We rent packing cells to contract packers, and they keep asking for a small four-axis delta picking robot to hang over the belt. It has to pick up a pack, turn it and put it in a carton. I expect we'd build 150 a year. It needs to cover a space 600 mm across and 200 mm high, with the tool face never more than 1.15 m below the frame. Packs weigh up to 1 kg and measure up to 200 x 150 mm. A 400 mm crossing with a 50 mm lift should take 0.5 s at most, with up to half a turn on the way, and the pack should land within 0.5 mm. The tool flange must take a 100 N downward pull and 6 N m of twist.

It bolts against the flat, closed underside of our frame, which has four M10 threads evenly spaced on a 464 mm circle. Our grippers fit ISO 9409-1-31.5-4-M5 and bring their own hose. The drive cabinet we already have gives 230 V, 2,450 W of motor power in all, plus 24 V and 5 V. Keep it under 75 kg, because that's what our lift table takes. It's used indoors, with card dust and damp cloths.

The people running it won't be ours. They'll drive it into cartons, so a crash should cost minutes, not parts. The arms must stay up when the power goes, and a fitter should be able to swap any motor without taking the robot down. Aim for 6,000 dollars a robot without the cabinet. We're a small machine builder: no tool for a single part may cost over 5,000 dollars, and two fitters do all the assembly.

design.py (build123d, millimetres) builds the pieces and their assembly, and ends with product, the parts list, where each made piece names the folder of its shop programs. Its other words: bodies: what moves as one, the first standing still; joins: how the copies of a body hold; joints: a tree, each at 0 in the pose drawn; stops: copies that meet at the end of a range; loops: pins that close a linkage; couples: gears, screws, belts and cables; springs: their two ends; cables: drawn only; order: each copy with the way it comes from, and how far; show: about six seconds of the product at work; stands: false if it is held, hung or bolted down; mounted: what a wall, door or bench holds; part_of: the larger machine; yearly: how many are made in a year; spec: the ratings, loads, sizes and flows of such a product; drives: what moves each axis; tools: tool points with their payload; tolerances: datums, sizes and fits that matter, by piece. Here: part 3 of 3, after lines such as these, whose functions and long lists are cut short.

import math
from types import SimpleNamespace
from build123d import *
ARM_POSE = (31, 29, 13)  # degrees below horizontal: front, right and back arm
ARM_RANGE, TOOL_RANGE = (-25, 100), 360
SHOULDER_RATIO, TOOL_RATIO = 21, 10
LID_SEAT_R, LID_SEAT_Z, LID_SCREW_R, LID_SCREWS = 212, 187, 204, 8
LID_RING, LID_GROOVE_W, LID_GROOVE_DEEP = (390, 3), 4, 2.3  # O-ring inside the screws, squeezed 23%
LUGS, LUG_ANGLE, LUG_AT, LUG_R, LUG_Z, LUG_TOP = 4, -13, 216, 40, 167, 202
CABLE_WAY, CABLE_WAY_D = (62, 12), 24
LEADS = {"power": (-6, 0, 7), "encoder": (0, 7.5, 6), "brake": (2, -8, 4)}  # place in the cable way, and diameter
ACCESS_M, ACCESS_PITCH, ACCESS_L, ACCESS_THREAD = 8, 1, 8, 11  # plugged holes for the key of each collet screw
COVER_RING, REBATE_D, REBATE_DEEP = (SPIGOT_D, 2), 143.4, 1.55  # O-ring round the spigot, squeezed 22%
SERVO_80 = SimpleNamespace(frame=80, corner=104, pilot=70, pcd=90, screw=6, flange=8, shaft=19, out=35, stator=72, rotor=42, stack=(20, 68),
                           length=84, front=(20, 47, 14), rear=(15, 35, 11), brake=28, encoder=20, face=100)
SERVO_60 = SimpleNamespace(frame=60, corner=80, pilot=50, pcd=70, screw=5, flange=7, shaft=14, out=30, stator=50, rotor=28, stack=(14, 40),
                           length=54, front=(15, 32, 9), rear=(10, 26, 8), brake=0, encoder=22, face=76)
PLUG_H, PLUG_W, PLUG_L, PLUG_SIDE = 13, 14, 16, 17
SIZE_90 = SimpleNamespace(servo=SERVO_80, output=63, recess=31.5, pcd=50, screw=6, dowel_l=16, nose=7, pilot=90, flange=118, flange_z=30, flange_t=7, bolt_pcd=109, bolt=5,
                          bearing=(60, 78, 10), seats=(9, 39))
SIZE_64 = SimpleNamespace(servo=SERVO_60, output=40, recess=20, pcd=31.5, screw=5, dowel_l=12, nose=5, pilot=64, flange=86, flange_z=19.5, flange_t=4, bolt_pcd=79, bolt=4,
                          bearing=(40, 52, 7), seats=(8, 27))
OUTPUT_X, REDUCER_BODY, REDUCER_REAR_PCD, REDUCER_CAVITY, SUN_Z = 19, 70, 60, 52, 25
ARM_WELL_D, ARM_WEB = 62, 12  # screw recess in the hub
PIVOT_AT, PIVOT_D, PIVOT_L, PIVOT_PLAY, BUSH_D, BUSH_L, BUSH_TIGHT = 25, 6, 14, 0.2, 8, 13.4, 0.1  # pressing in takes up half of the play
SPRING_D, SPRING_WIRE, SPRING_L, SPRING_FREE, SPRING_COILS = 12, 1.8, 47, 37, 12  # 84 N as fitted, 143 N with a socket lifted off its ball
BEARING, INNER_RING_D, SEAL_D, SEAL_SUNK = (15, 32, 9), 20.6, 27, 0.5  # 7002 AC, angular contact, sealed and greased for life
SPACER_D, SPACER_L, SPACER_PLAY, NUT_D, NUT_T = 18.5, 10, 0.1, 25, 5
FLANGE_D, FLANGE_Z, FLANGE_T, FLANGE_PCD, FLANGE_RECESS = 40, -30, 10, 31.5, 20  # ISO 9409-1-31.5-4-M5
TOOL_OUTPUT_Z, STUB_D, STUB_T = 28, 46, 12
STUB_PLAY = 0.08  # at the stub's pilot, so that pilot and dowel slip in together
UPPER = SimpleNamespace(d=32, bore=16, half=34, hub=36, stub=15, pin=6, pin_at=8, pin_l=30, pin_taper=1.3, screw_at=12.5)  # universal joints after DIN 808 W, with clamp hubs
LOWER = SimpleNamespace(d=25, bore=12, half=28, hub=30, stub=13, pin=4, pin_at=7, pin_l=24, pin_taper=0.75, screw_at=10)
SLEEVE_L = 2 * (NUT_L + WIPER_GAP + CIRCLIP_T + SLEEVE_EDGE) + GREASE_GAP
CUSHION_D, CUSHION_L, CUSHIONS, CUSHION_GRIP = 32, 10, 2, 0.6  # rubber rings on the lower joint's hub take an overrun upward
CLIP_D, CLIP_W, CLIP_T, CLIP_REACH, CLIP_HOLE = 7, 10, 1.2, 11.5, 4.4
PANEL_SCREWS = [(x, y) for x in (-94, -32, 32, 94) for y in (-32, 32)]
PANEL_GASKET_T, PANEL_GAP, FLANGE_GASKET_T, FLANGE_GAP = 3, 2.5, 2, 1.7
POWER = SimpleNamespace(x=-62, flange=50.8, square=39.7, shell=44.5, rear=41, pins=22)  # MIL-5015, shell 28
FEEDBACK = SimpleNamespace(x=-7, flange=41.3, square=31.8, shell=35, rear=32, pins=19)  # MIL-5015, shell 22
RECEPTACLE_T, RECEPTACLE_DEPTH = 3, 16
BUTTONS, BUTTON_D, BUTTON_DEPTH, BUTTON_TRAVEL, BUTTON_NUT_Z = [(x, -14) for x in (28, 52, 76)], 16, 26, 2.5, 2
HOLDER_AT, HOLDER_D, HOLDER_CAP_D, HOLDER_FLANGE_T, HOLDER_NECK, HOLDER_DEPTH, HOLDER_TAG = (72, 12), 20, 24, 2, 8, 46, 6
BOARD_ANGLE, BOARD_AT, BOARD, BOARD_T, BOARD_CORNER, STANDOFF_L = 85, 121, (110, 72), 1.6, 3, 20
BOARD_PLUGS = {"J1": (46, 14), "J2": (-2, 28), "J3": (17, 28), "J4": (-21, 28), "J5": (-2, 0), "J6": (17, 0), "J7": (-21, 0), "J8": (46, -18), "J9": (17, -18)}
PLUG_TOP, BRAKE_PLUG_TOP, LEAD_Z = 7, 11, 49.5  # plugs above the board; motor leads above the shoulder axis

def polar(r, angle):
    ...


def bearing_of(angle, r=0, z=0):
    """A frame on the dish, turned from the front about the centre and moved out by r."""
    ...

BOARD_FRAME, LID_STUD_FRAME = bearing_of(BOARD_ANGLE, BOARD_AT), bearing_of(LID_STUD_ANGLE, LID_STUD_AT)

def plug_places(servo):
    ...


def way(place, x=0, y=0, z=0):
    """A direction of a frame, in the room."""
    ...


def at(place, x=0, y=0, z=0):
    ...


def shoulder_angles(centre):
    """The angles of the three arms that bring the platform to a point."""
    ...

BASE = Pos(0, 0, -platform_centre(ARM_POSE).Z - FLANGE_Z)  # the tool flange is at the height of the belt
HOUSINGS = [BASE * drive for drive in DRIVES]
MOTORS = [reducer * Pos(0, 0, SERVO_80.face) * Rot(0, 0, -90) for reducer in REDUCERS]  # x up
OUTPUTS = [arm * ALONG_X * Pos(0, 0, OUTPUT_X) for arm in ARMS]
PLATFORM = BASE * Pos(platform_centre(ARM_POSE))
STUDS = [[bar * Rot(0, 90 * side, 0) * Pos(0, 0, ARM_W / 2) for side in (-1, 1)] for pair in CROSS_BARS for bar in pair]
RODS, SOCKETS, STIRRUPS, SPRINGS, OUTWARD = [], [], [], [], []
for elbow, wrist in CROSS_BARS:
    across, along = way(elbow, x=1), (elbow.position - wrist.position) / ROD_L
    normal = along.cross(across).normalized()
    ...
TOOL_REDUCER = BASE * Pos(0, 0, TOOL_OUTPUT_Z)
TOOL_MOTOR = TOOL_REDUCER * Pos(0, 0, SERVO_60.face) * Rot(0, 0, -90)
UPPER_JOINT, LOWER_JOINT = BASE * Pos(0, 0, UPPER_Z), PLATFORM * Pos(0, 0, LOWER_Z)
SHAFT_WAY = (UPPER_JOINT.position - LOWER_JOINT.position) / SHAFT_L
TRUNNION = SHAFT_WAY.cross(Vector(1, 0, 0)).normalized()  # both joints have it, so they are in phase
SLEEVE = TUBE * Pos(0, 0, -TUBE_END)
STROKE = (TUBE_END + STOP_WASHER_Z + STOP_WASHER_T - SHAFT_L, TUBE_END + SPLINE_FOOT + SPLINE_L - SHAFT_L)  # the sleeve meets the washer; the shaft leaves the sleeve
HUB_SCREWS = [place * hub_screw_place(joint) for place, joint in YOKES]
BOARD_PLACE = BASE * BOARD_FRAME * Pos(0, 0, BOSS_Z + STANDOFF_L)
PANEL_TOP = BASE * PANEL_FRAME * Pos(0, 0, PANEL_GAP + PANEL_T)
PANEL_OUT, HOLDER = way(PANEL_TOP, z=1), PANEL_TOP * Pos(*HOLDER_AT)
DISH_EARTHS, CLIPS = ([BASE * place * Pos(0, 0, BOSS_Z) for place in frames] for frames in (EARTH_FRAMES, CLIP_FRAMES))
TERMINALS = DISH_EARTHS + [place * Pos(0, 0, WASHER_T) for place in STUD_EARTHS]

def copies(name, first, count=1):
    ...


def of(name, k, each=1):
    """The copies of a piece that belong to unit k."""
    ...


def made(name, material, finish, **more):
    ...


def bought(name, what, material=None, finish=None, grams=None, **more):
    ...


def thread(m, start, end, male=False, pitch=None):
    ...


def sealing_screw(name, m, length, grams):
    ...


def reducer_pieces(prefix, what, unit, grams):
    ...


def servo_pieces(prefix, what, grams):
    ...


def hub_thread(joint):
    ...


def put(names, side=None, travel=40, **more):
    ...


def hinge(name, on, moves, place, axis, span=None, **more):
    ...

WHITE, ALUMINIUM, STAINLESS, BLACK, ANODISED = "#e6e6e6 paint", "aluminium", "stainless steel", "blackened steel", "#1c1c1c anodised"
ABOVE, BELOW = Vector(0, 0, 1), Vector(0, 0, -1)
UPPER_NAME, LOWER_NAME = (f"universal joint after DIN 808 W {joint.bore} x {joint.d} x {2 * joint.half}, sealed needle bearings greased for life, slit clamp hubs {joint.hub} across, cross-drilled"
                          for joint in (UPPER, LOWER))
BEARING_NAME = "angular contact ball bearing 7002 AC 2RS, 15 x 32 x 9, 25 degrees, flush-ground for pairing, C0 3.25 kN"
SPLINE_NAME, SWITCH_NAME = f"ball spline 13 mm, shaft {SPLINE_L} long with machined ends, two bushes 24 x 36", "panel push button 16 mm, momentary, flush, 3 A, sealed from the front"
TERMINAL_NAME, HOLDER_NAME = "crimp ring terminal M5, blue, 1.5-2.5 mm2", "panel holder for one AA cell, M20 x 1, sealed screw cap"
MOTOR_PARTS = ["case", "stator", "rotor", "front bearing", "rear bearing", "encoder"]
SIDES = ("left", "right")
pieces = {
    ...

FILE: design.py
    **made("Lid", "aluminium 5052-H32", WHITE), **made("Plate gasket", "rubber NBR", "black rubber"),
    **made("Connector plate", "stainless steel 304", STAINLESS), **made("Receptacle gasket", "rubber NBR", "black rubber"), **made("Brake board", "FR4", "green"),
    **servo_pieces("Shoulder", "AC servo motor 80 mm, 230 V 750 W, 3000 rpm, 2.39 N m, 24 V holding brake, 23-bit absolute encoder", (620, 1100, 720, 105, 45, 140, 620)),
    **servo_pieces("Tool", "AC servo motor 60 mm, 230 V 200 W, 3000 rpm, 0.64 N m, 23-bit absolute encoder", (280, 330, 210, 30, 19, 100)),
    **reducer_pieces("Shoulder", "planetary reducer, flange output, size 90, two stages, 21 to 1, 130 N m rated, 230 N m accelerating, 1.5 arcmin", SIZE_90, (1250, 1320, 230, 110)),
    **reducer_pieces("Tool", "planetary reducer, flange output, size 64, one stage, 10 to 1, 40 N m", SIZE_64, (940, 350, 230, 33)),
    **bought("Forearm tube", "carbon fibre tube 12 x 10, 558 long", "carbon fibre", "#262626 plastic", 30),
    **bought("Upper joint yoke", UPPER_NAME, "steel", BLACK, 117, threads=hub_thread(UPPER)), **bought("Upper joint cross", UPPER_NAME, "steel", BLACK, 38),
    **bought("Lower joint yoke", LOWER_NAME, "stainless steel", STAINLESS, 70, threads=hub_thread(LOWER)), **bought("Lower joint cross", LOWER_NAME, "stainless steel", STAINLESS, 18),
    **bought("Spline shaft", SPLINE_NAME, "hardened shaft steel", "chrome", 425),
    **bought("Spline bush", SPLINE_NAME, "bearing steel 100Cr6", "bright steel", 70),
    **bought("Bush key", "parallel key DIN6885 A 3 x 3 x 16, steel C45", "steel C45", "bright steel", 1.08),
    **bought("Circlip", "bore circlip DIN 472 24 x 1.2, groove 25.2 x 1.3", "spring steel", "blackened spring steel", 1.38, flexible=True),
    **bought("Grease nipple", "grease nipple M6, DIN 71412 A, straight", "zinc steel", "zinc steel", 3.1, threads=[thread(6, (0, 0, -5.5), (0, 0, 0), True)]),
    **bought("Upper cross pin", "slotted spring pin ISO 8752 6 x 30, heavy duty, 26.04 kN", "spring steel", "oiled spring steel", 4),
    **bought("Lower cross pin", "slotted spring pin ISO 8752 4 x 24, heavy duty, 11.24 kN", "spring steel", "oiled spring steel", 1.4),
    **bought("Spindle bearing inner ring", BEARING_NAME, "bearing steel 100Cr6", "bright steel", 9), **bought("Spindle bearing outer ring", BEARING_NAME, "bearing steel 100Cr6", "bright steel", 21),

    **bought("Lock nut", "slotted shaft nut KM2, M15 x 1", "stainless steel", STAINLESS, 10, threads=[thread(BEARING[0], (0, 0, NUT_T), (0, 0, 0), pitch=1)]),
    **bought("Cover O-ring", "ORING {}x{}".format(*COVER_RING), "rubber NBR"), **bought("Lid O-ring", "ORING {}x{}".format(*LID_RING), "rubber NBR"),
    **sealing_screw("Receptacle screw", 3, 8, 0.6), **sealing_screw("Earth stud", 5, 16, 3.2),
    **bought("Cable clip", "nylon P-clip 7 mm, 10 wide, M4, black", "PA6", "black plastic", 0.7, flexible=True),
    **bought("Lock washer", "spring lock washer M5, DIN 127 B, 5.1 x 9.2 x 1.2", "spring steel", "zinc steel", 0.4),
    **bought("Rating foil", "self-adhesive aluminium foil label 50 x 43", "aluminium", "#ffffff paint", 1),
    **bought("Standoff", "male-female hexagon standoff M3 x 20 + 6, 5.5 across flats, brass", "brass", "brass", 4.45, threads=[thread(3, (0, 0, -0.75), (0, 0, -6), True), thread(3, (0, 0, STANDOFF_L), (0, 0, STANDOFF_L - 6))]),
    **bought("Earth terminal", TERMINAL_NAME, "copper, tinned", "tin", 0.7), **bought("Terminal sleeve", TERMINAL_NAME, "PVC", "blue plastic", 0.1),
    **bought("Power receptacle", "circular connector MIL-5015 size 28, keyed, 22 pins, panel, 500 V, 13 A", "aluminium", "#59603f paint", 95),
    **bought("Feedback receptacle", "circular connector MIL-5015 size 22, keyed, 19 pins, panel, 200 V, 5 A", "aluminium", "#59603f paint", 60),
    **bought("Release switch", SWITCH_NAME, "stainless steel 304", STAINLESS, 13.7, threads=[thread(BUTTON_D, (0, 0, 0), (0, 0, -15), True, 1)]),
    **bought("Release button", SWITCH_NAME, "stainless steel 304", STAINLESS, 2.3),
    **bought("Release switch nut", SWITCH_NAME, "nickel brass", "nickel", 2.4, threads=[thread(BUTTON_D, (0, 0, -BUTTON_NUT_Z), (0, 0, -BUTTON_NUT_Z - 3), pitch=1)]),
    **bought("Cell holder", HOLDER_NAME, "PA6", "black plastic", 10, threads=[thread(HOLDER_D, (0, 0, z0), (0, 0, z1), True, 1) for z0, z1 in ((0, -12), (HOLDER_FLANGE_T, HOLDER_NECK))]),
    **bought("Cell holder cap", HOLDER_NAME, "PA6", "black plastic", 3, threads=[thread(HOLDER_D, (0, 0, HOLDER_FLANGE_T), (0, 0, HOLDER_NECK + 2), pitch=1)]),
    **bought("Cell holder nut", HOLDER_NAME, "PA6", "black plastic", 1, threads=[thread(HOLDER_D, (0, 0, 0), (0, 0, -4), pitch=1)]),
    **bought("Encoder cell", "primary cell ER14505, size AA, 3.6 V", "steel", "#6a3fa0 plastic", 18),
    **bought("Access plug", "taper screw plug DIN906 M8x1, steel, hexagon socket 4", "mild steel S235", "zinc steel", 2.5, threads=[thread(ACCESS_M, (0, 0, 0), (0, 0, -ACCESS_L), True, ACCESS_PITCH)]),
    **bought("Tube screw", "ISO7380 M3x6", finish=BLACK), **bought("Ceiling bolt", "ISO4762 M10x45", finish=BLACK, hosted=True), **bought("Cover screw", "ISO4762 M5x20", finish=BLACK), **bought("Stirrup screw", "ISO7380 M4x6", finish=BLACK),
    **{name: {"bought": size} for size, names in {
        "ISO4762 M10x40": ["Housing screw"], "ISO4762 M6x50": ["Stop screw"], "ISO4762 M6x45": ["Seat screw"], "ISO4762 M6x20": ["Motor screw", "Arm screw"], "ISO4762 M5x20": ["Reducer screw", "Adapter screw"],
        "ISO4762 M5x16": ["Collet screw", "Tool motor screw", "Stub screw", "Hub screw"], "ISO4762 M5x12": ["Earth screw"], "ISO4762 M4x16": ["Tool reducer screw"], "ISO4762 M3x10": ["Bearing cap screw"],
        "ISO7380 M5x16": ["Lid screw"], "ISO7380 M4x14": ["Plate screw"], "ISO7380 M4x10": ["Clip screw"], "ISO7380 M3x6": ["Board screw"], "ISO4032 M5": ["Earth nut"], "ISO7089 M5": ["Earth washer"],
        "ISO2338 8x20": ["Housing dowel"], "ISO2338 6x16": ["Output dowel"], "ISO2338 5x12": ["Stub dowel"],
    }.items() for name in names},
}

# The machined joints of housings, seat and reducers are closed with liquid flange sealant; it is not listed
# Ball studs, lock nut, stop screws, reducer screws and all screws on moving links are set with threadlocker; it is not listed
# The seven arm screws, class 10.9 at 9 kN each, hold 236 N m by friction alone; the drive's peak is 140
# The hub screws, class 12.9 at 10 kN each, hold 23 N m on the 12 mm stubs and 31 on the 16 mm ones by friction alone; the peak is 18.3 in the slanted shaft. The cross pins set the phase
# The spindle's bearings stand back to back, with their load centres 30 apart: 0.45 kN on the lower one in rated work, and 0.7 kN at the peak torque
bodies = {"base": ["Dish-1"]}
joints, loops, couples, drives, springs, joins = [], [], [], [], [], []
for k, pose in enumerate(ARM_POSE):
    n, axis = k + 1, way(HOUSINGS[k], x=1)
    bodies[f"arm {n}"] = [f"Upper arm-{n}", f"Shoulder reducer carrier-{n}", f"Output dowel-{n}", *of("Arm screw", k, 7), *copies("Ball stud", 4 * k + 1, 2)]
    bodies[f"rotor {n}"] = [f"Shoulder motor rotor-{n}", f"Shoulder reducer sun-{n}", f"Collet screw-{n}"]
    joints += [hinge(f"shoulder {n}", "base", f"arm {n}", OUTPUTS[k], axis, [end - pose for end in ARM_RANGE]), hinge(f"rotor {n}", "base", f"rotor {n}", MOTORS[k], axis)]
    couples.append({"follows": f"rotor {n}", "drive": f"shoulder {n}", "ratio": SHOULDER_RATIO, "between": [f"Shoulder reducer sun-{n}", f"Shoulder reducer carrier-{n}"], "unit": True})
    drives.append({"joint": f"shoulder {n}", "by": [f"Shoulder motor stator-{n}", f"Shoulder motor rotor-{n}"], "rated": 47, "peak": 140, "speed": 850, "brake": True})
    joins += [[f"Shoulder reducer sun-{n}", f"Shoulder motor rotor-{n}", "clamp"], [f"Output dowel-{n}", f"Upper arm-{n}", "press"], [f"Cable grommet-{n}", "Dish-1", "press"],
              *[[pin, f"Drive housing-{n}", "press"] for pin in of("Housing dowel", k, 2)], *[[*pair, "overmould"] for pair in zip(of("Stop buffer", k, 2), of("Stop pin", k, 2))]]
    for s, side in enumerate(SIDES):
        j, rod = 2 * k + s, f"{side} rod {n}"
        bodies[rod] = [f"Forearm tube-{j + 1}", *of("Socket", j, 2), *of("Socket liner", j, 2), *of("Pivot bush", j, 2)]
        joints.append({"name": f"{side} elbow {n}", "type": "ball", "on": f"arm {n}", "moves": rod, "at": at(RODS[j]), "axis": list(way(RODS[j], z=1))})
        if j:
            loops.append({"type": "ball", "between": [rod, "platform"], "at": at(SOCKETS[2 * j + 1]), "axis": list(way(RODS[j], z=1))})
        for m in (2 * j + 1, 2 * j + 2):
            joins += [[f"Socket-{m}", f"Forearm tube-{j + 1}", "glue"], [f"Socket liner-{m}", f"Socket-{m}", "press"], [f"Pivot bush-{m}", f"Socket-{m}", "press"]]
    for e, end in enumerate(("upper", "lower")):
        link, left, right = f"{end} spring link {n}", 4 * k + e, 4 * k + 2 + e
        bodies[link] = [f"Spring-{2 * k + e + 1}", *[name for m in (left, right) for name in (f"Stirrup-{m + 1}", f"Pivot sleeve-{m + 1}", *of("Stirrup screw", m, 2))]]
        joints.append(hinge(link, f"left rod {n}", link, STIRRUPS[left], way(STIRRUPS[left], y=1), (-40, 40)))
        loops += [{"between": [link, f"right rod {n}"], "at": at(STIRRUPS[right], y=side * BUSH_L / 3), "axis": list(way(STIRRUPS[left], y=1))} for side in (-1, 1)]  # both ends of the bush
        springs.append({"copy": f"Spring-{2 * k + e + 1}", "from": [link, at(SPRINGS[2 * k + e])], "to": [link, at(SPRINGS[2 * k + e], z=SPRING_L)]})

bodies |= {
    "platform": ["Platform-1", "Bearing spacer-1", "Bearing cap-1", *of("Bearing cap screw", 0, 3), *of("Spindle bearing outer ring", 0, 2), *[name for k in range(3) for name in copies("Ball stud", 4 * k + 3, 2)]],
    "spindle": ["Tool spindle-1", "Spindle spacer-1", "Lock nut-1", *of("Spindle bearing inner ring", 0, 2), "Lower joint yoke-2", "Lower cross pin-2", "Hub screw-4"],
    "tool rotor": ["Tool motor rotor-1", "Tool reducer sun-1", "Collet screw-4"],
    "stub": ["Tool reducer carrier-1", "Drive stub-1", "Stub dowel-1", *of("Stub screw", 0, 7), "Upper joint yoke-1", "Upper cross pin-1", "Hub screw-1"],
    "upper cross": ["Upper joint cross-1"],
    "tube": ["Central tube-1", "Upper joint yoke-2", "Upper cross pin-2", "Hub screw-2", "Tube plug-1", "Bush sleeve-1", "Grease ring-1", "Grease nipple-1", *of("Tube screw", 0, 6),
             *[c for name in ("Spline bush", "Bush key", "Wiper", "Circlip") for c in of(name, 0, 2)]],
    "spline": ["Spline shaft-1", "Stop washer-1", *of("Telescope buffer", 0, CUSHIONS), "Lower joint yoke-1", "Lower cross pin-1", "Hub screw-3"],
    "lower cross": ["Lower joint cross-1"],
}
joints += [
    {"name": "wrist", "type": "ball", "on": "left rod 1", "moves": "platform", "at": at(SOCKETS[1]), "axis": list(way(RODS[0], z=1))},
    hinge("tool", "base", "stub", TOOL_REDUCER, ABOVE, (-TOOL_RANGE, TOOL_RANGE)),
    hinge("tool rotor", "base", "tool rotor", TOOL_MOTOR, ABOVE),
    # The controller keeps the platform inside the working space, a cylinder 600 across that lies 600 to 800 under the shoulders; no arm's range is free of the other two.
    # There the arms use -16 to 98 degrees, the universal joints bend 29 of their 45, and the shaft is 534 to 793 long, with both bushes on it.
    # At these heights an overrun sideways levers the sockets off, at 38 degrees, before the universal joints bind. Jogging is held to 250 mm/s and the rated torque.
    # Downward nothing stops the shaft: at the arms' longest reach, 847, it still fills the lower bush, and it comes out only once the platform is off.
    # Upward it runs free for 40 more, the brakes' delay at 2 m/s; then the sleeve meets the rubber rings, which take 16 J at about 4 kN.
    # The collars of sleeve and plug pass that on, not their screws
    hinge("upper cross", "stub", "upper cross", UPPER_JOINT, (1, 0, 0), (-50, 40)),
    hinge("tube", "upper cross", "tube", UPPER_JOINT, TRUNNION, (-52, 38)),
    {"name": "telescope", "type": "slide", "on": "tube", "moves": "spline", "at": at(SLEEVE, z=SLEEVE_L / 2), "axis": list(-SHAFT_WAY), "range": list(STROKE), "comes_out": True},
    hinge("lower cross", "spline", "lower cross", LOWER_JOINT, TRUNNION, (-38, 52)),
    hinge("spindle", "platform", "spindle", PLATFORM, ABOVE),
]
loops += [{"between": ["lower cross", "spindle"], "at": at(LOWER_JOINT, x=side * 0.38 * LOWER.d), "axis": [1, 0, 0]} for side in (-1, 1)]  # the two trunnions
couples.append({"follows": "tool rotor", "drive": "tool", "ratio": TOOL_RATIO, "between": ["Tool reducer sun-1", "Tool reducer carrier-1"], "unit": True})
drives.append({"joint": "tool", "by": ["Tool motor stator-1", "Tool motor rotor-1"], "rated": 6, "peak": 16, "speed": 1800, "brake": False})
joins += [["Tool reducer sun-1", "Tool motor rotor-1", "clamp"], ["Stub dowel-1", "Drive stub-1", "press"], ["Rating foil-1", "Capsule cover-1", "glue"],
          ["Tube plug-1", "Central tube-1", "glue"], ["Bush sleeve-1", "Central tube-1", "glue"],
          *[[cushion, "Spline shaft-1", "press"] for cushion in of("Telescope buffer", 0, CUSHIONS)], ["Stop washer-1", f"Telescope buffer-{CUSHIONS}", "glue"],
          ["Upper joint yoke-1", "Drive stub-1", "clamp"], ["Upper joint yoke-2", "Tube plug-1", "clamp"], ["Lower joint yoke-1", "Spline shaft-1", "clamp"], ["Lower joint yoke-2", "Tool spindle-1", "clamp"],
          *[[f"{end} cross pin-{n}", f"{end} joint yoke-{n}", "press"] for end in ("Upper", "Lower") for n in (1, 2)]]
for k, (x, y) in enumerate(BUTTONS):
    bodies[f"release {k + 1}"] = of("Release button", k)
    joints.append({"name": f"release {k + 1}", "type": "slide", "on": "base", "moves": f"release {k + 1}", "at": at(PANEL_TOP, x, y, 2), "axis": list(-PANEL_OUT), "range": [0, BUTTON_TRAVEL]})


def hub_screw(n):
    return put(f"Hub screw-{n}", way(HUB_SCREWS[n - 1], z=1), 30)


def earth_lead(n, side, travel=40):
    return [put([f"Earth terminal-{n}", f"Terminal sleeve-{n}"], side, travel), put(f"Lock washer-{n}", side, travel)]


def earth_stud(n, outward):
    return [put(f"Earth stud-{n}", outward), put(f"Earth washer-{n}", -outward), *earth_lead(len(DISH_EARTHS) + n, -outward), put(f"Earth nut-{n}", -outward)]


# Arms and stub take their dowels on the bench, backed by an anvil, under a punch that stops on the seat: nothing is pressed through a reducer's bearings
order = [
    put("Dish-1"), put(of("Ceiling bolt", 0, LUGS), BELOW, 130),
    {"group": "tool drive", "steps": [
        put([f"Tool reducer {part}-1" for part in ("housing", "carrier", "sun")] + of("Tool output bearing", 0, 2)), put("Collet screw-4", (0, 1, 0), 60),
        put("Drive seat-1", BELOW, 100), put(of("Tool reducer screw", 0, 8), ABOVE, 80),
        put([f"Tool motor {part}-1" for part in MOTOR_PARTS], ABOVE, 50), put(of("Tool motor screw", 0, 4), ABOVE, 100), put("Access plug-4", (0, 1, 0)),
        {"group": "drive stub", "steps": [put("Drive stub-1"), put("Stub dowel-1", ABOVE)]}, put("@drive stub", BELOW), put(of("Stub screw", 0, 7), BELOW),
        put(["Upper joint yoke-1", "Upper joint cross-1", "Upper joint yoke-2"], BELOW), put("Upper cross pin-1", (1, 0, 0), 50), hub_screw(1)]},
    put("@tool drive", BELOW, 100), put(of("Seat screw", 0, 4), BELOW, 100)]
for k in range(3):
    n, out = k + 1, way(HOUSINGS[k], x=1)
    order += [
        {"group": f"housing {n}", "steps": [put(f"Drive housing-{n}"), put(of("Housing dowel", k, 2), ABOVE), *[step for m in (2 * n - 1, 2 * n) for step in (
            {"group": f"stop {m}", "steps": [put(f"Stop pin-{m}"), put(f"Stop buffer-{m}", -out, 30)]}, put(f"@stop {m}", -out, 25), put(f"Stop screw-{m}", -out, 60))]]},
        put(f"@housing {n}", BELOW, 60), put(of("Housing screw", k, 4), ABOVE, 130),
        {"group": f"drive {n}", "steps": [
            put([f"Shoulder reducer {part}-{n}" for part in ("housing", "carrier", "sun")] + of("Shoulder output bearing", k, 2)),
            put(f"Motor adapter-{n}", out, 50), put(of("Adapter screw", k, 4), out, 50), put(f"Collet screw-{n}", BELOW, 60)]},
        put(f"@drive {n}", out, 150), put(of("Reducer screw", k, 8), out, 110),
        put([f"Shoulder motor {part}-{n}" for part in MOTOR_PARTS + ["brake"]], out, 60), put(of("Motor screw", k, 4), out, 150), put(f"Access plug-{n}", BELOW),
        {"group": f"arm {n}", "steps": [put(f"Upper arm-{n}"), put(f"Output dowel-{n}", out), put(f"Ball stud-{4 * k + 1}", -out), put(f"Ball stud-{4 * k + 2}", out)]},
        put(f"@arm {n}", -out, 20), put(of("Arm screw", k, 7), -out, 55)]
# The harness is crimped to the connector plate on the bench and fed in through the window. Its leads are laid, clipped and plugged from above, and the lid goes on last, with its earth lead
order += [
    put(of("Standoff", 0, 4), ABOVE, 90), put("Brake board-1", ABOVE, 70), put(of("Board screw", 0, 4), ABOVE, 70), put("Plate gasket-1", PANEL_OUT),
    {"group": "panel", "steps": [
        put("Connector plate-1"), put("Receptacle gasket-1", PANEL_OUT), put(["Power receptacle-1", "Feedback receptacle-1"], PANEL_OUT), put(of("Receptacle screw", 0, 8), PANEL_OUT),
        *earth_stud(1, PANEL_OUT), put(of("Release switch", 0, 3) + of("Release button", 0, 3), PANEL_OUT), put(of("Release switch nut", 0, 3), -PANEL_OUT),
        put("Cell holder-1", PANEL_OUT, 60), put("Cell holder nut-1", -PANEL_OUT, 60)]},
    put("@panel", PANEL_OUT, 70), put(of("Plate screw", 0, len(PANEL_SCREWS)), PANEL_OUT), put(of("Cable grommet", 0, 3), ABOVE, 90),
    put(of("Cable clip", 0, len(CLIPS)), ABOVE, 90), put(of("Clip screw", 0, len(CLIPS)), ABOVE, 90),
    *[step for n in (1, 2, 3) for step in (*earth_lead(n, ABOVE, 90), put(f"Earth screw-{n}", ABOVE, 90))],
    put("Lid O-ring-1", ABOVE), {"group": "lid", "steps": [put("Lid-1"), *earth_stud(2, ABOVE)]},
    put("@lid", ABOVE), put(of("Lid screw", 0, LID_SCREWS), ABOVE), put("Encoder cell-1", PANEL_OUT, 60), put("Cell holder cap-1", PANEL_OUT)]
for k in range(3):
    out = way(HOUSINGS[k], x=1)
    order += [put(of("Cover O-ring", k), out, 150), put(of("Capsule cover", k), out, 150), put(of("Cover screw", k, 4), out, 160)]
order += [
    put("Rating foil-1", (0, -1, 0)),
    {"group": "sleeve", "steps": [
        put("Bush sleeve-1"), put("Grease ring-1", -SHAFT_WAY, 60),
        *[step for n, side in ((1, -SHAFT_WAY), (2, SHAFT_WAY)) for step in (
            {"group": f"bush {n}", "steps": [put(f"Spline bush-{n}"), put(f"Bush key-{n}", way(SLEEVE, x=1))]},
            put(f"@bush {n}", side, 50), put(f"Wiper-{n}", side, 20), put(f"Circlip-{n}", side, 20))]]},
    {"group": "spline", "steps": [
        put("Spline shaft-1"), put("Stop washer-1", -SHAFT_WAY, 50), *[put(cushion, -SHAFT_WAY) for cushion in of("Telescope buffer", 0, CUSHIONS)[::-1]],
        put(["Lower joint yoke-1", "Lower joint cross-1", "Lower joint yoke-2"], -SHAFT_WAY), put("Lower cross pin-1", TRUNNION), hub_screw(3)]},
    {"group": "shaft", "steps": [put("Central tube-1"), put("Tube plug-1", SHAFT_WAY), put("@sleeve", -SHAFT_WAY, 100), put("Grease nipple-1", TRUNNION),
                                 *[put([f"Tube screw-{m + n}" for m in (0, 2, 4)], TRUNNION * side) for n, side in ((1, -1), (2, 1))], put("@spline", -SHAFT_WAY, 290)]},
    put("@shaft", -SHAFT_WAY), put("Upper cross pin-2", -TRUNNION, 42), hub_screw(2),
    {"group": "platform", "steps": [
        put("Platform-1"), put(["Spindle bearing outer ring-1", "Spindle bearing inner ring-1"], ABOVE), put("Tool spindle-1", BELOW, 60), put("Spindle spacer-1", ABOVE, 50), put("Bearing spacer-1", ABOVE, 50),
        put(["Spindle bearing outer ring-2", "Spindle bearing inner ring-2"], ABOVE), put("Lock nut-1", ABOVE), put("Bearing cap-1", ABOVE), put(of("Bearing cap screw", 0, 3), ABOVE),
        *[put(f"Ball stud-{4 * k + 3 + s}", way(STUDS[2 * k + 1][s], z=1), 14) for k in range(3) for s in range(2)]]},
    put("@platform", BELOW), put("Lower cross pin-2", (1, 0, 0)), hub_screw(4)]
for j, rod in enumerate(RODS):
    steps = [put(f"Forearm tube-{j + 1}")]
    for m in (2 * j, 2 * j + 1):
        socket, stirrup = SOCKETS[m], STIRRUPS[m]
        steps += [put(of("Socket", m), way(socket, z=1)), put(of("Socket liner", m), way(socket, x=-1)), put(of("Pivot bush", m), way(socket, y=1)), put(of("Pivot sleeve", m), way(socket, y=1)),
                  put(of("Stirrup", m), way(stirrup, x=1)), put(f"Stirrup screw-{2 * m + 1}", way(stirrup, y=1)), put(f"Stirrup screw-{2 * m + 2}", way(stirrup, y=-1))]
    order += [{"group": f"rod {j + 1}", "steps": steps}, put(f"@rod {j + 1}", path=[list(way(rod, x=8)), list(OUTWARD[j // 2] * 60)])]
order += [put(f"Spring-{m + 1}", OUTWARD[m // 2]) for m in range(len(SPRINGS))]


def well(angle, r, z):
    return at(BASE * bearing_of(angle, r, z))


def cable(d, colour, *corners):
    """A lead in straight runs, with bends of 3.6 diameters' radius."""
    points = [Vector(*corner) for corner in corners]
    runs = [(b - a).normalized() for a, b in zip(points, points[1:])]
    through = [(points[0], runs[0])]
    for corner, into, out in zip(points[1:], runs, runs[1:]):
        back = 3.6 * d * math.tan(math.radians(into.get_angle(out)) / 2)
        through += [(corner - into * back, into), (corner + out * back, out)]
    return {"d": d, "finish": f"{colour} plastic", "through": [["base", list(point), list(run)] for point, run in [*through, (points[-1], runs[-1])]]}


def from_motor(k, plug, z):
    """From a plug along the barrel, up the post and through the grommet, to the height z in the dish."""
    (_, side, along), (x, y, _) = getattr(plug_places(SERVO_80), plug), LEADS[plug]
    return at(MOTORS[k], LEAD_Z, side, along - PLUG_L / 2), at(HOUSINGS[k], CABLE_WAY[0] + x, CABLE_WAY[1] + y, LEAD_Z), at(HOUSINGS[k], CABLE_WAY[0] + x, CABLE_WAY[1] + y, z)


def to_panel(x, y, depth, run):
    """Straight outward, to a contact that lies so deep behind the connector plate."""
    return at(PANEL_TOP, x, y, -depth - run), at(PANEL_TOP, x, y, -depth)


def to_socket(socket, angle, run):
    x, y = polar(0.33 * socket.rear, angle)
    return to_panel(socket.x + x, y, RECEPTACLE_DEPTH - FLANGE_GAP, run)


def to_board(plug, z, aside=0.0, top=PLUG_TOP):
    x, y = BOARD_PLUGS[plug]
    return at(BASE * BOARD_FRAME, x + aside, y, z), at(BOARD_PLACE, x + aside, y, BOARD_T + top)


def from_terminal(k, run):
    return at(TERMINALS[k], 11.3, 0, 2), at(TERMINALS[k], 11.3 + run, 0, 2)


def through_clip(k, start, end):
    return [at(CLIPS[k], -CLIP_REACH, y, CLIP_D / 2 + CLIP_T) for y in (start, end)]


def from_tool_motor(plug, run):
    x, y, z = getattr(plug_places(SERVO_60), plug)
    return at(TOOL_MOTOR, x, y, z), at(TOOL_MOTOR, x + run, y, z)


def wire_pair(colour, place, depth, run, corners, plug, z, pitch):
    """Two wires side by side, from the tags of a part in the connector plate to a plug on the board."""
    return [cable(1.6, colour, *to_panel(place[0] - 4 * pole, place[1], depth, run)[::-1], *[well(angle, r + pole, height - pole) for angle, r, height in corners],
                  *to_board(plug, z - pole, pole * pitch / 2)) for pole in (-1, 1)]


# Rails, all from the cabinet except the cell:
#   230 V three-phase from four servo drivers, through the power receptacle (13 A a contact): 4.5 A rated and 13.5 A for 3 s to each shoulder motor,
#     1.6 and 4.8 A to the tool motor (orange, 4 x 1 mm2, clipped to the floor). The fourth core is the motor's earth.
#   24 V, 1.5 A and the contacts of the drivers' three brake relays, through the power receptacle to J1 of the brake board (grey, 5 x 0.34 mm2).
#     J2 to J4 feed the brakes, 0.4 A each (black), with a 33 V suppressor across each coil; J5 to J7 take the release buttons (blue), which feed one brake each through a 2 A fuse.
#   5 V, 0.2 A and a serial pair from each driver, through the feedback receptacle to its encoder (green, shielded).
#   3.6 V, 0.2 mA from the cell in the connector plate to J9 (red), through a 0.1 A fuse and a diode, and by J8 (red) to the battery cores of the four encoder leads.
#   Earth from the power receptacle to a screw in the dish, and from two more to the studs of the connector plate and the lid (yellow, 2.5 mm2), each lead alone on bare metal.
#     Housings, seat and covers are bonded through their machined joint faces, which are masked for painting.
# Each driver guards its motor against overload, behind the cabinet's breaker.
# The stop buttons of cabinet and pendant open a two-channel safety relay there, for a stop of category 1: the drivers brake the arms along their path,
# the brakes close, and after 0.2 s its contactor cuts the four drivers. If the mains fails, the drivers short the windings and the brakes close at once.
# No lead moves. The lid's lies in a loop
cables = [
    cable(7, "orange", *from_motor(0, "power", 158), *through_clip(0, -10, 19), well(263, 68, 141), *through_clip(1, -8, 10), *to_socket(POWER, 90, 17)),
    cable(7, "orange", *from_motor(1, "power", 175), *through_clip(2, -19, 7), *to_socket(POWER, 210, 9)),
    cable(7, "orange", *from_motor(2, "power", 160), *through_clip(3, -10, 30), *to_socket(POWER, 30, 21)),
    cable(7, "orange", *from_tool_motor("power", 41), well(39, 87, 142), well(87, 43, 139), *through_clip(4, 9, -9), *to_socket(POWER, 270, 10)),
    cable(6, "green", *from_motor(0, "encoder", 152), well(10, 113, 161), well(-60, 116, 184), well(-147, 127, 167), *to_socket(FEEDBACK, 126, 24)),
    cable(6, "green", *from_motor(1, "encoder", 144), well(167, 117, 176), well(192, 116, 184), *to_socket(FEEDBACK, 198, 18)),
    cable(6, "green", *from_motor(2, "encoder", 136), well(234, 109, 155), well(210, 127, 149), *to_socket(FEEDBACK, 342, 34)),
    cable(6, "green", *from_tool_motor("encoder", 37), well(-32, 94, 177), well(-115, 70, 167), *to_socket(FEEDBACK, 54, 12)),
    cable(4, "black", *from_motor(0, "brake", 132), *to_board("J2", 188, top=BRAKE_PLUG_TOP)),
    cable(4, "black", *from_motor(1, "brake", 146), *to_board("J3", 186, top=BRAKE_PLUG_TOP)),
    cable(4, "black", *from_motor(2, "brake", 137), well(290, 73, 177), well(1, 32, 183), *to_board("J4", 179, top=BRAKE_PLUG_TOP)),
    cable(5, "grey", *to_board("J1", 183)[::-1], well(176, 51, 178), well(180, 108, 152), *to_socket(POWER, 150, 34)),
    cable(3, "red", *to_board("J8", 184)[::-1], well(138, 77, 183), well(211, 81, 126), *to_socket(FEEDBACK, 270, 42)),
    cable(3.5, "yellow", *from_terminal(0, 8), well(272, 103, 135), well(217, 125, 137), *to_socket(POWER, 330, 13)),
    cable(3.5, "yellow", *from_terminal(1, 9), well(301, 117, 139), well(264, 105, 152), well(232, 137, 164), *from_terminal(3, 29)[::-1]),
    cable(3.5, "yellow", *from_terminal(2, 12), well(323, 111, 138), well(349, 124, 159), well(3, 173, 182), *from_terminal(4, 55)[::-1]),
    *wire_pair("blue", BUTTONS[0], BUTTON_DEPTH + 7, 10, [(226, 140, 146), (316, 47, 147), (356, 51, 151), (64, 74, 165)], "J5", 170, 2.5),
    *wire_pair("blue", BUTTONS[1], BUTTON_DEPTH + 7, 19, [(259, 72, 134), (300, 50, 144), (-11, 55, 162)], "J6", 175, 2.5),
    *wire_pair("blue", BUTTONS[2], BUTTON_DEPTH + 7, 40, [(325, 62, 173), (347, 53, 180), (58, 78, 184)], "J7", 179, 2.5),
    *wire_pair("red", HOLDER_AT, HOLDER_DEPTH + HOLDER_TAG, 62, [(248, 99, 156), (347, 48, 156), (82, 97, 168)], "J9", 169, 2),
]


def go(x, y, lift, turn, seconds):
    """A move of the tool flange to a point above the belt."""
    angles = shoulder_angles(Vector(x, y, lift - FLANGE_Z) - BASE.position)
    return {"move": {**{f"shoulder {k + 1}": round(angle - pose, 1) for k, (angle, pose) in enumerate(zip(angles, ARM_POSE))}, "tool": turn}, "seconds": seconds}


def beat(x, y, turn):
    """Across in an arch, down to pick or place, and up again."""
    return [go(0, 0, 70, 0, 0.4), go(x, y, 55, turn, 0.4), go(x, y, 5, turn, 0.25), go(x, y, 55, turn, 0.25)]


show = [*beat(-260, 0, -200), *beat(260, 0, 200), *beat(0, 260, -90), *beat(0, -260, 90), go(0, 0, 70, 0, 0.4), {"move": {"shoulder 1": 0, "shoulder 2": 0, "shoulder 3": 0, "tool": 0}, "seconds": 0.4}]

product = {
    "name": "Four-axis delta picking robot, 600 mm",
    "yearly": 150,
    "pieces": pieces, "bodies": bodies, "joins": joins, "joints": joints, "loops": loops, "couples": couples, "springs": springs, "drives": drives,
    "stops": [{"joint": "telescope", "at": STROKE[0], "between": ["Stop washer-1", "Bush sleeve-1"]}],
    "tools": [{"on": "Tool spindle-1", "at": at(PLATFORM, z=FLANGE_Z), "payload_kg": 1}],
    "tolerances": {name: {"datums": [seat, pilot], "features": [{"at": pilot, "position": 0.02}, {"at": dowel_hole, "size": "H6", "position": 0.02}]} for name, seat, pilot, dowel_hole in (
        ("Upper arm", [OUTPUT_X, 0, SIZE_90.recess / 2], [OUTPUT_X + 1, SIZE_90.output / 2, 0], [OUTPUT_X - ARM_WEB / 2, 0, SIZE_90.pcd / 2]),
        ("Drive stub", [0, STUB_D / 2 - 1, 0], [(SIZE_64.recess - STUB_PLAY) / 2, 0, 1], [0, SIZE_64.pcd / 2, -STUB_T / 2]))},
    "order": order, "cables": cables, "show": show,
    "stands": False, "mounted": ["Dish-1"], "part_of": "picking cell",
    "spec": {"grams": 67000, "volts": 230, "watts": 2450, "mates": [["Tool spindle-1", "PCD 31.5"]],
             "loads": [{"on": "Tool spindle-1", "newtons": 100, "way": list(BELOW)},  # 1 kg at 10 g
                       {"joint": "tool", "newton_metres": 6}, {"joint": "shoulder 1", "newton_metres": 47}]},
}
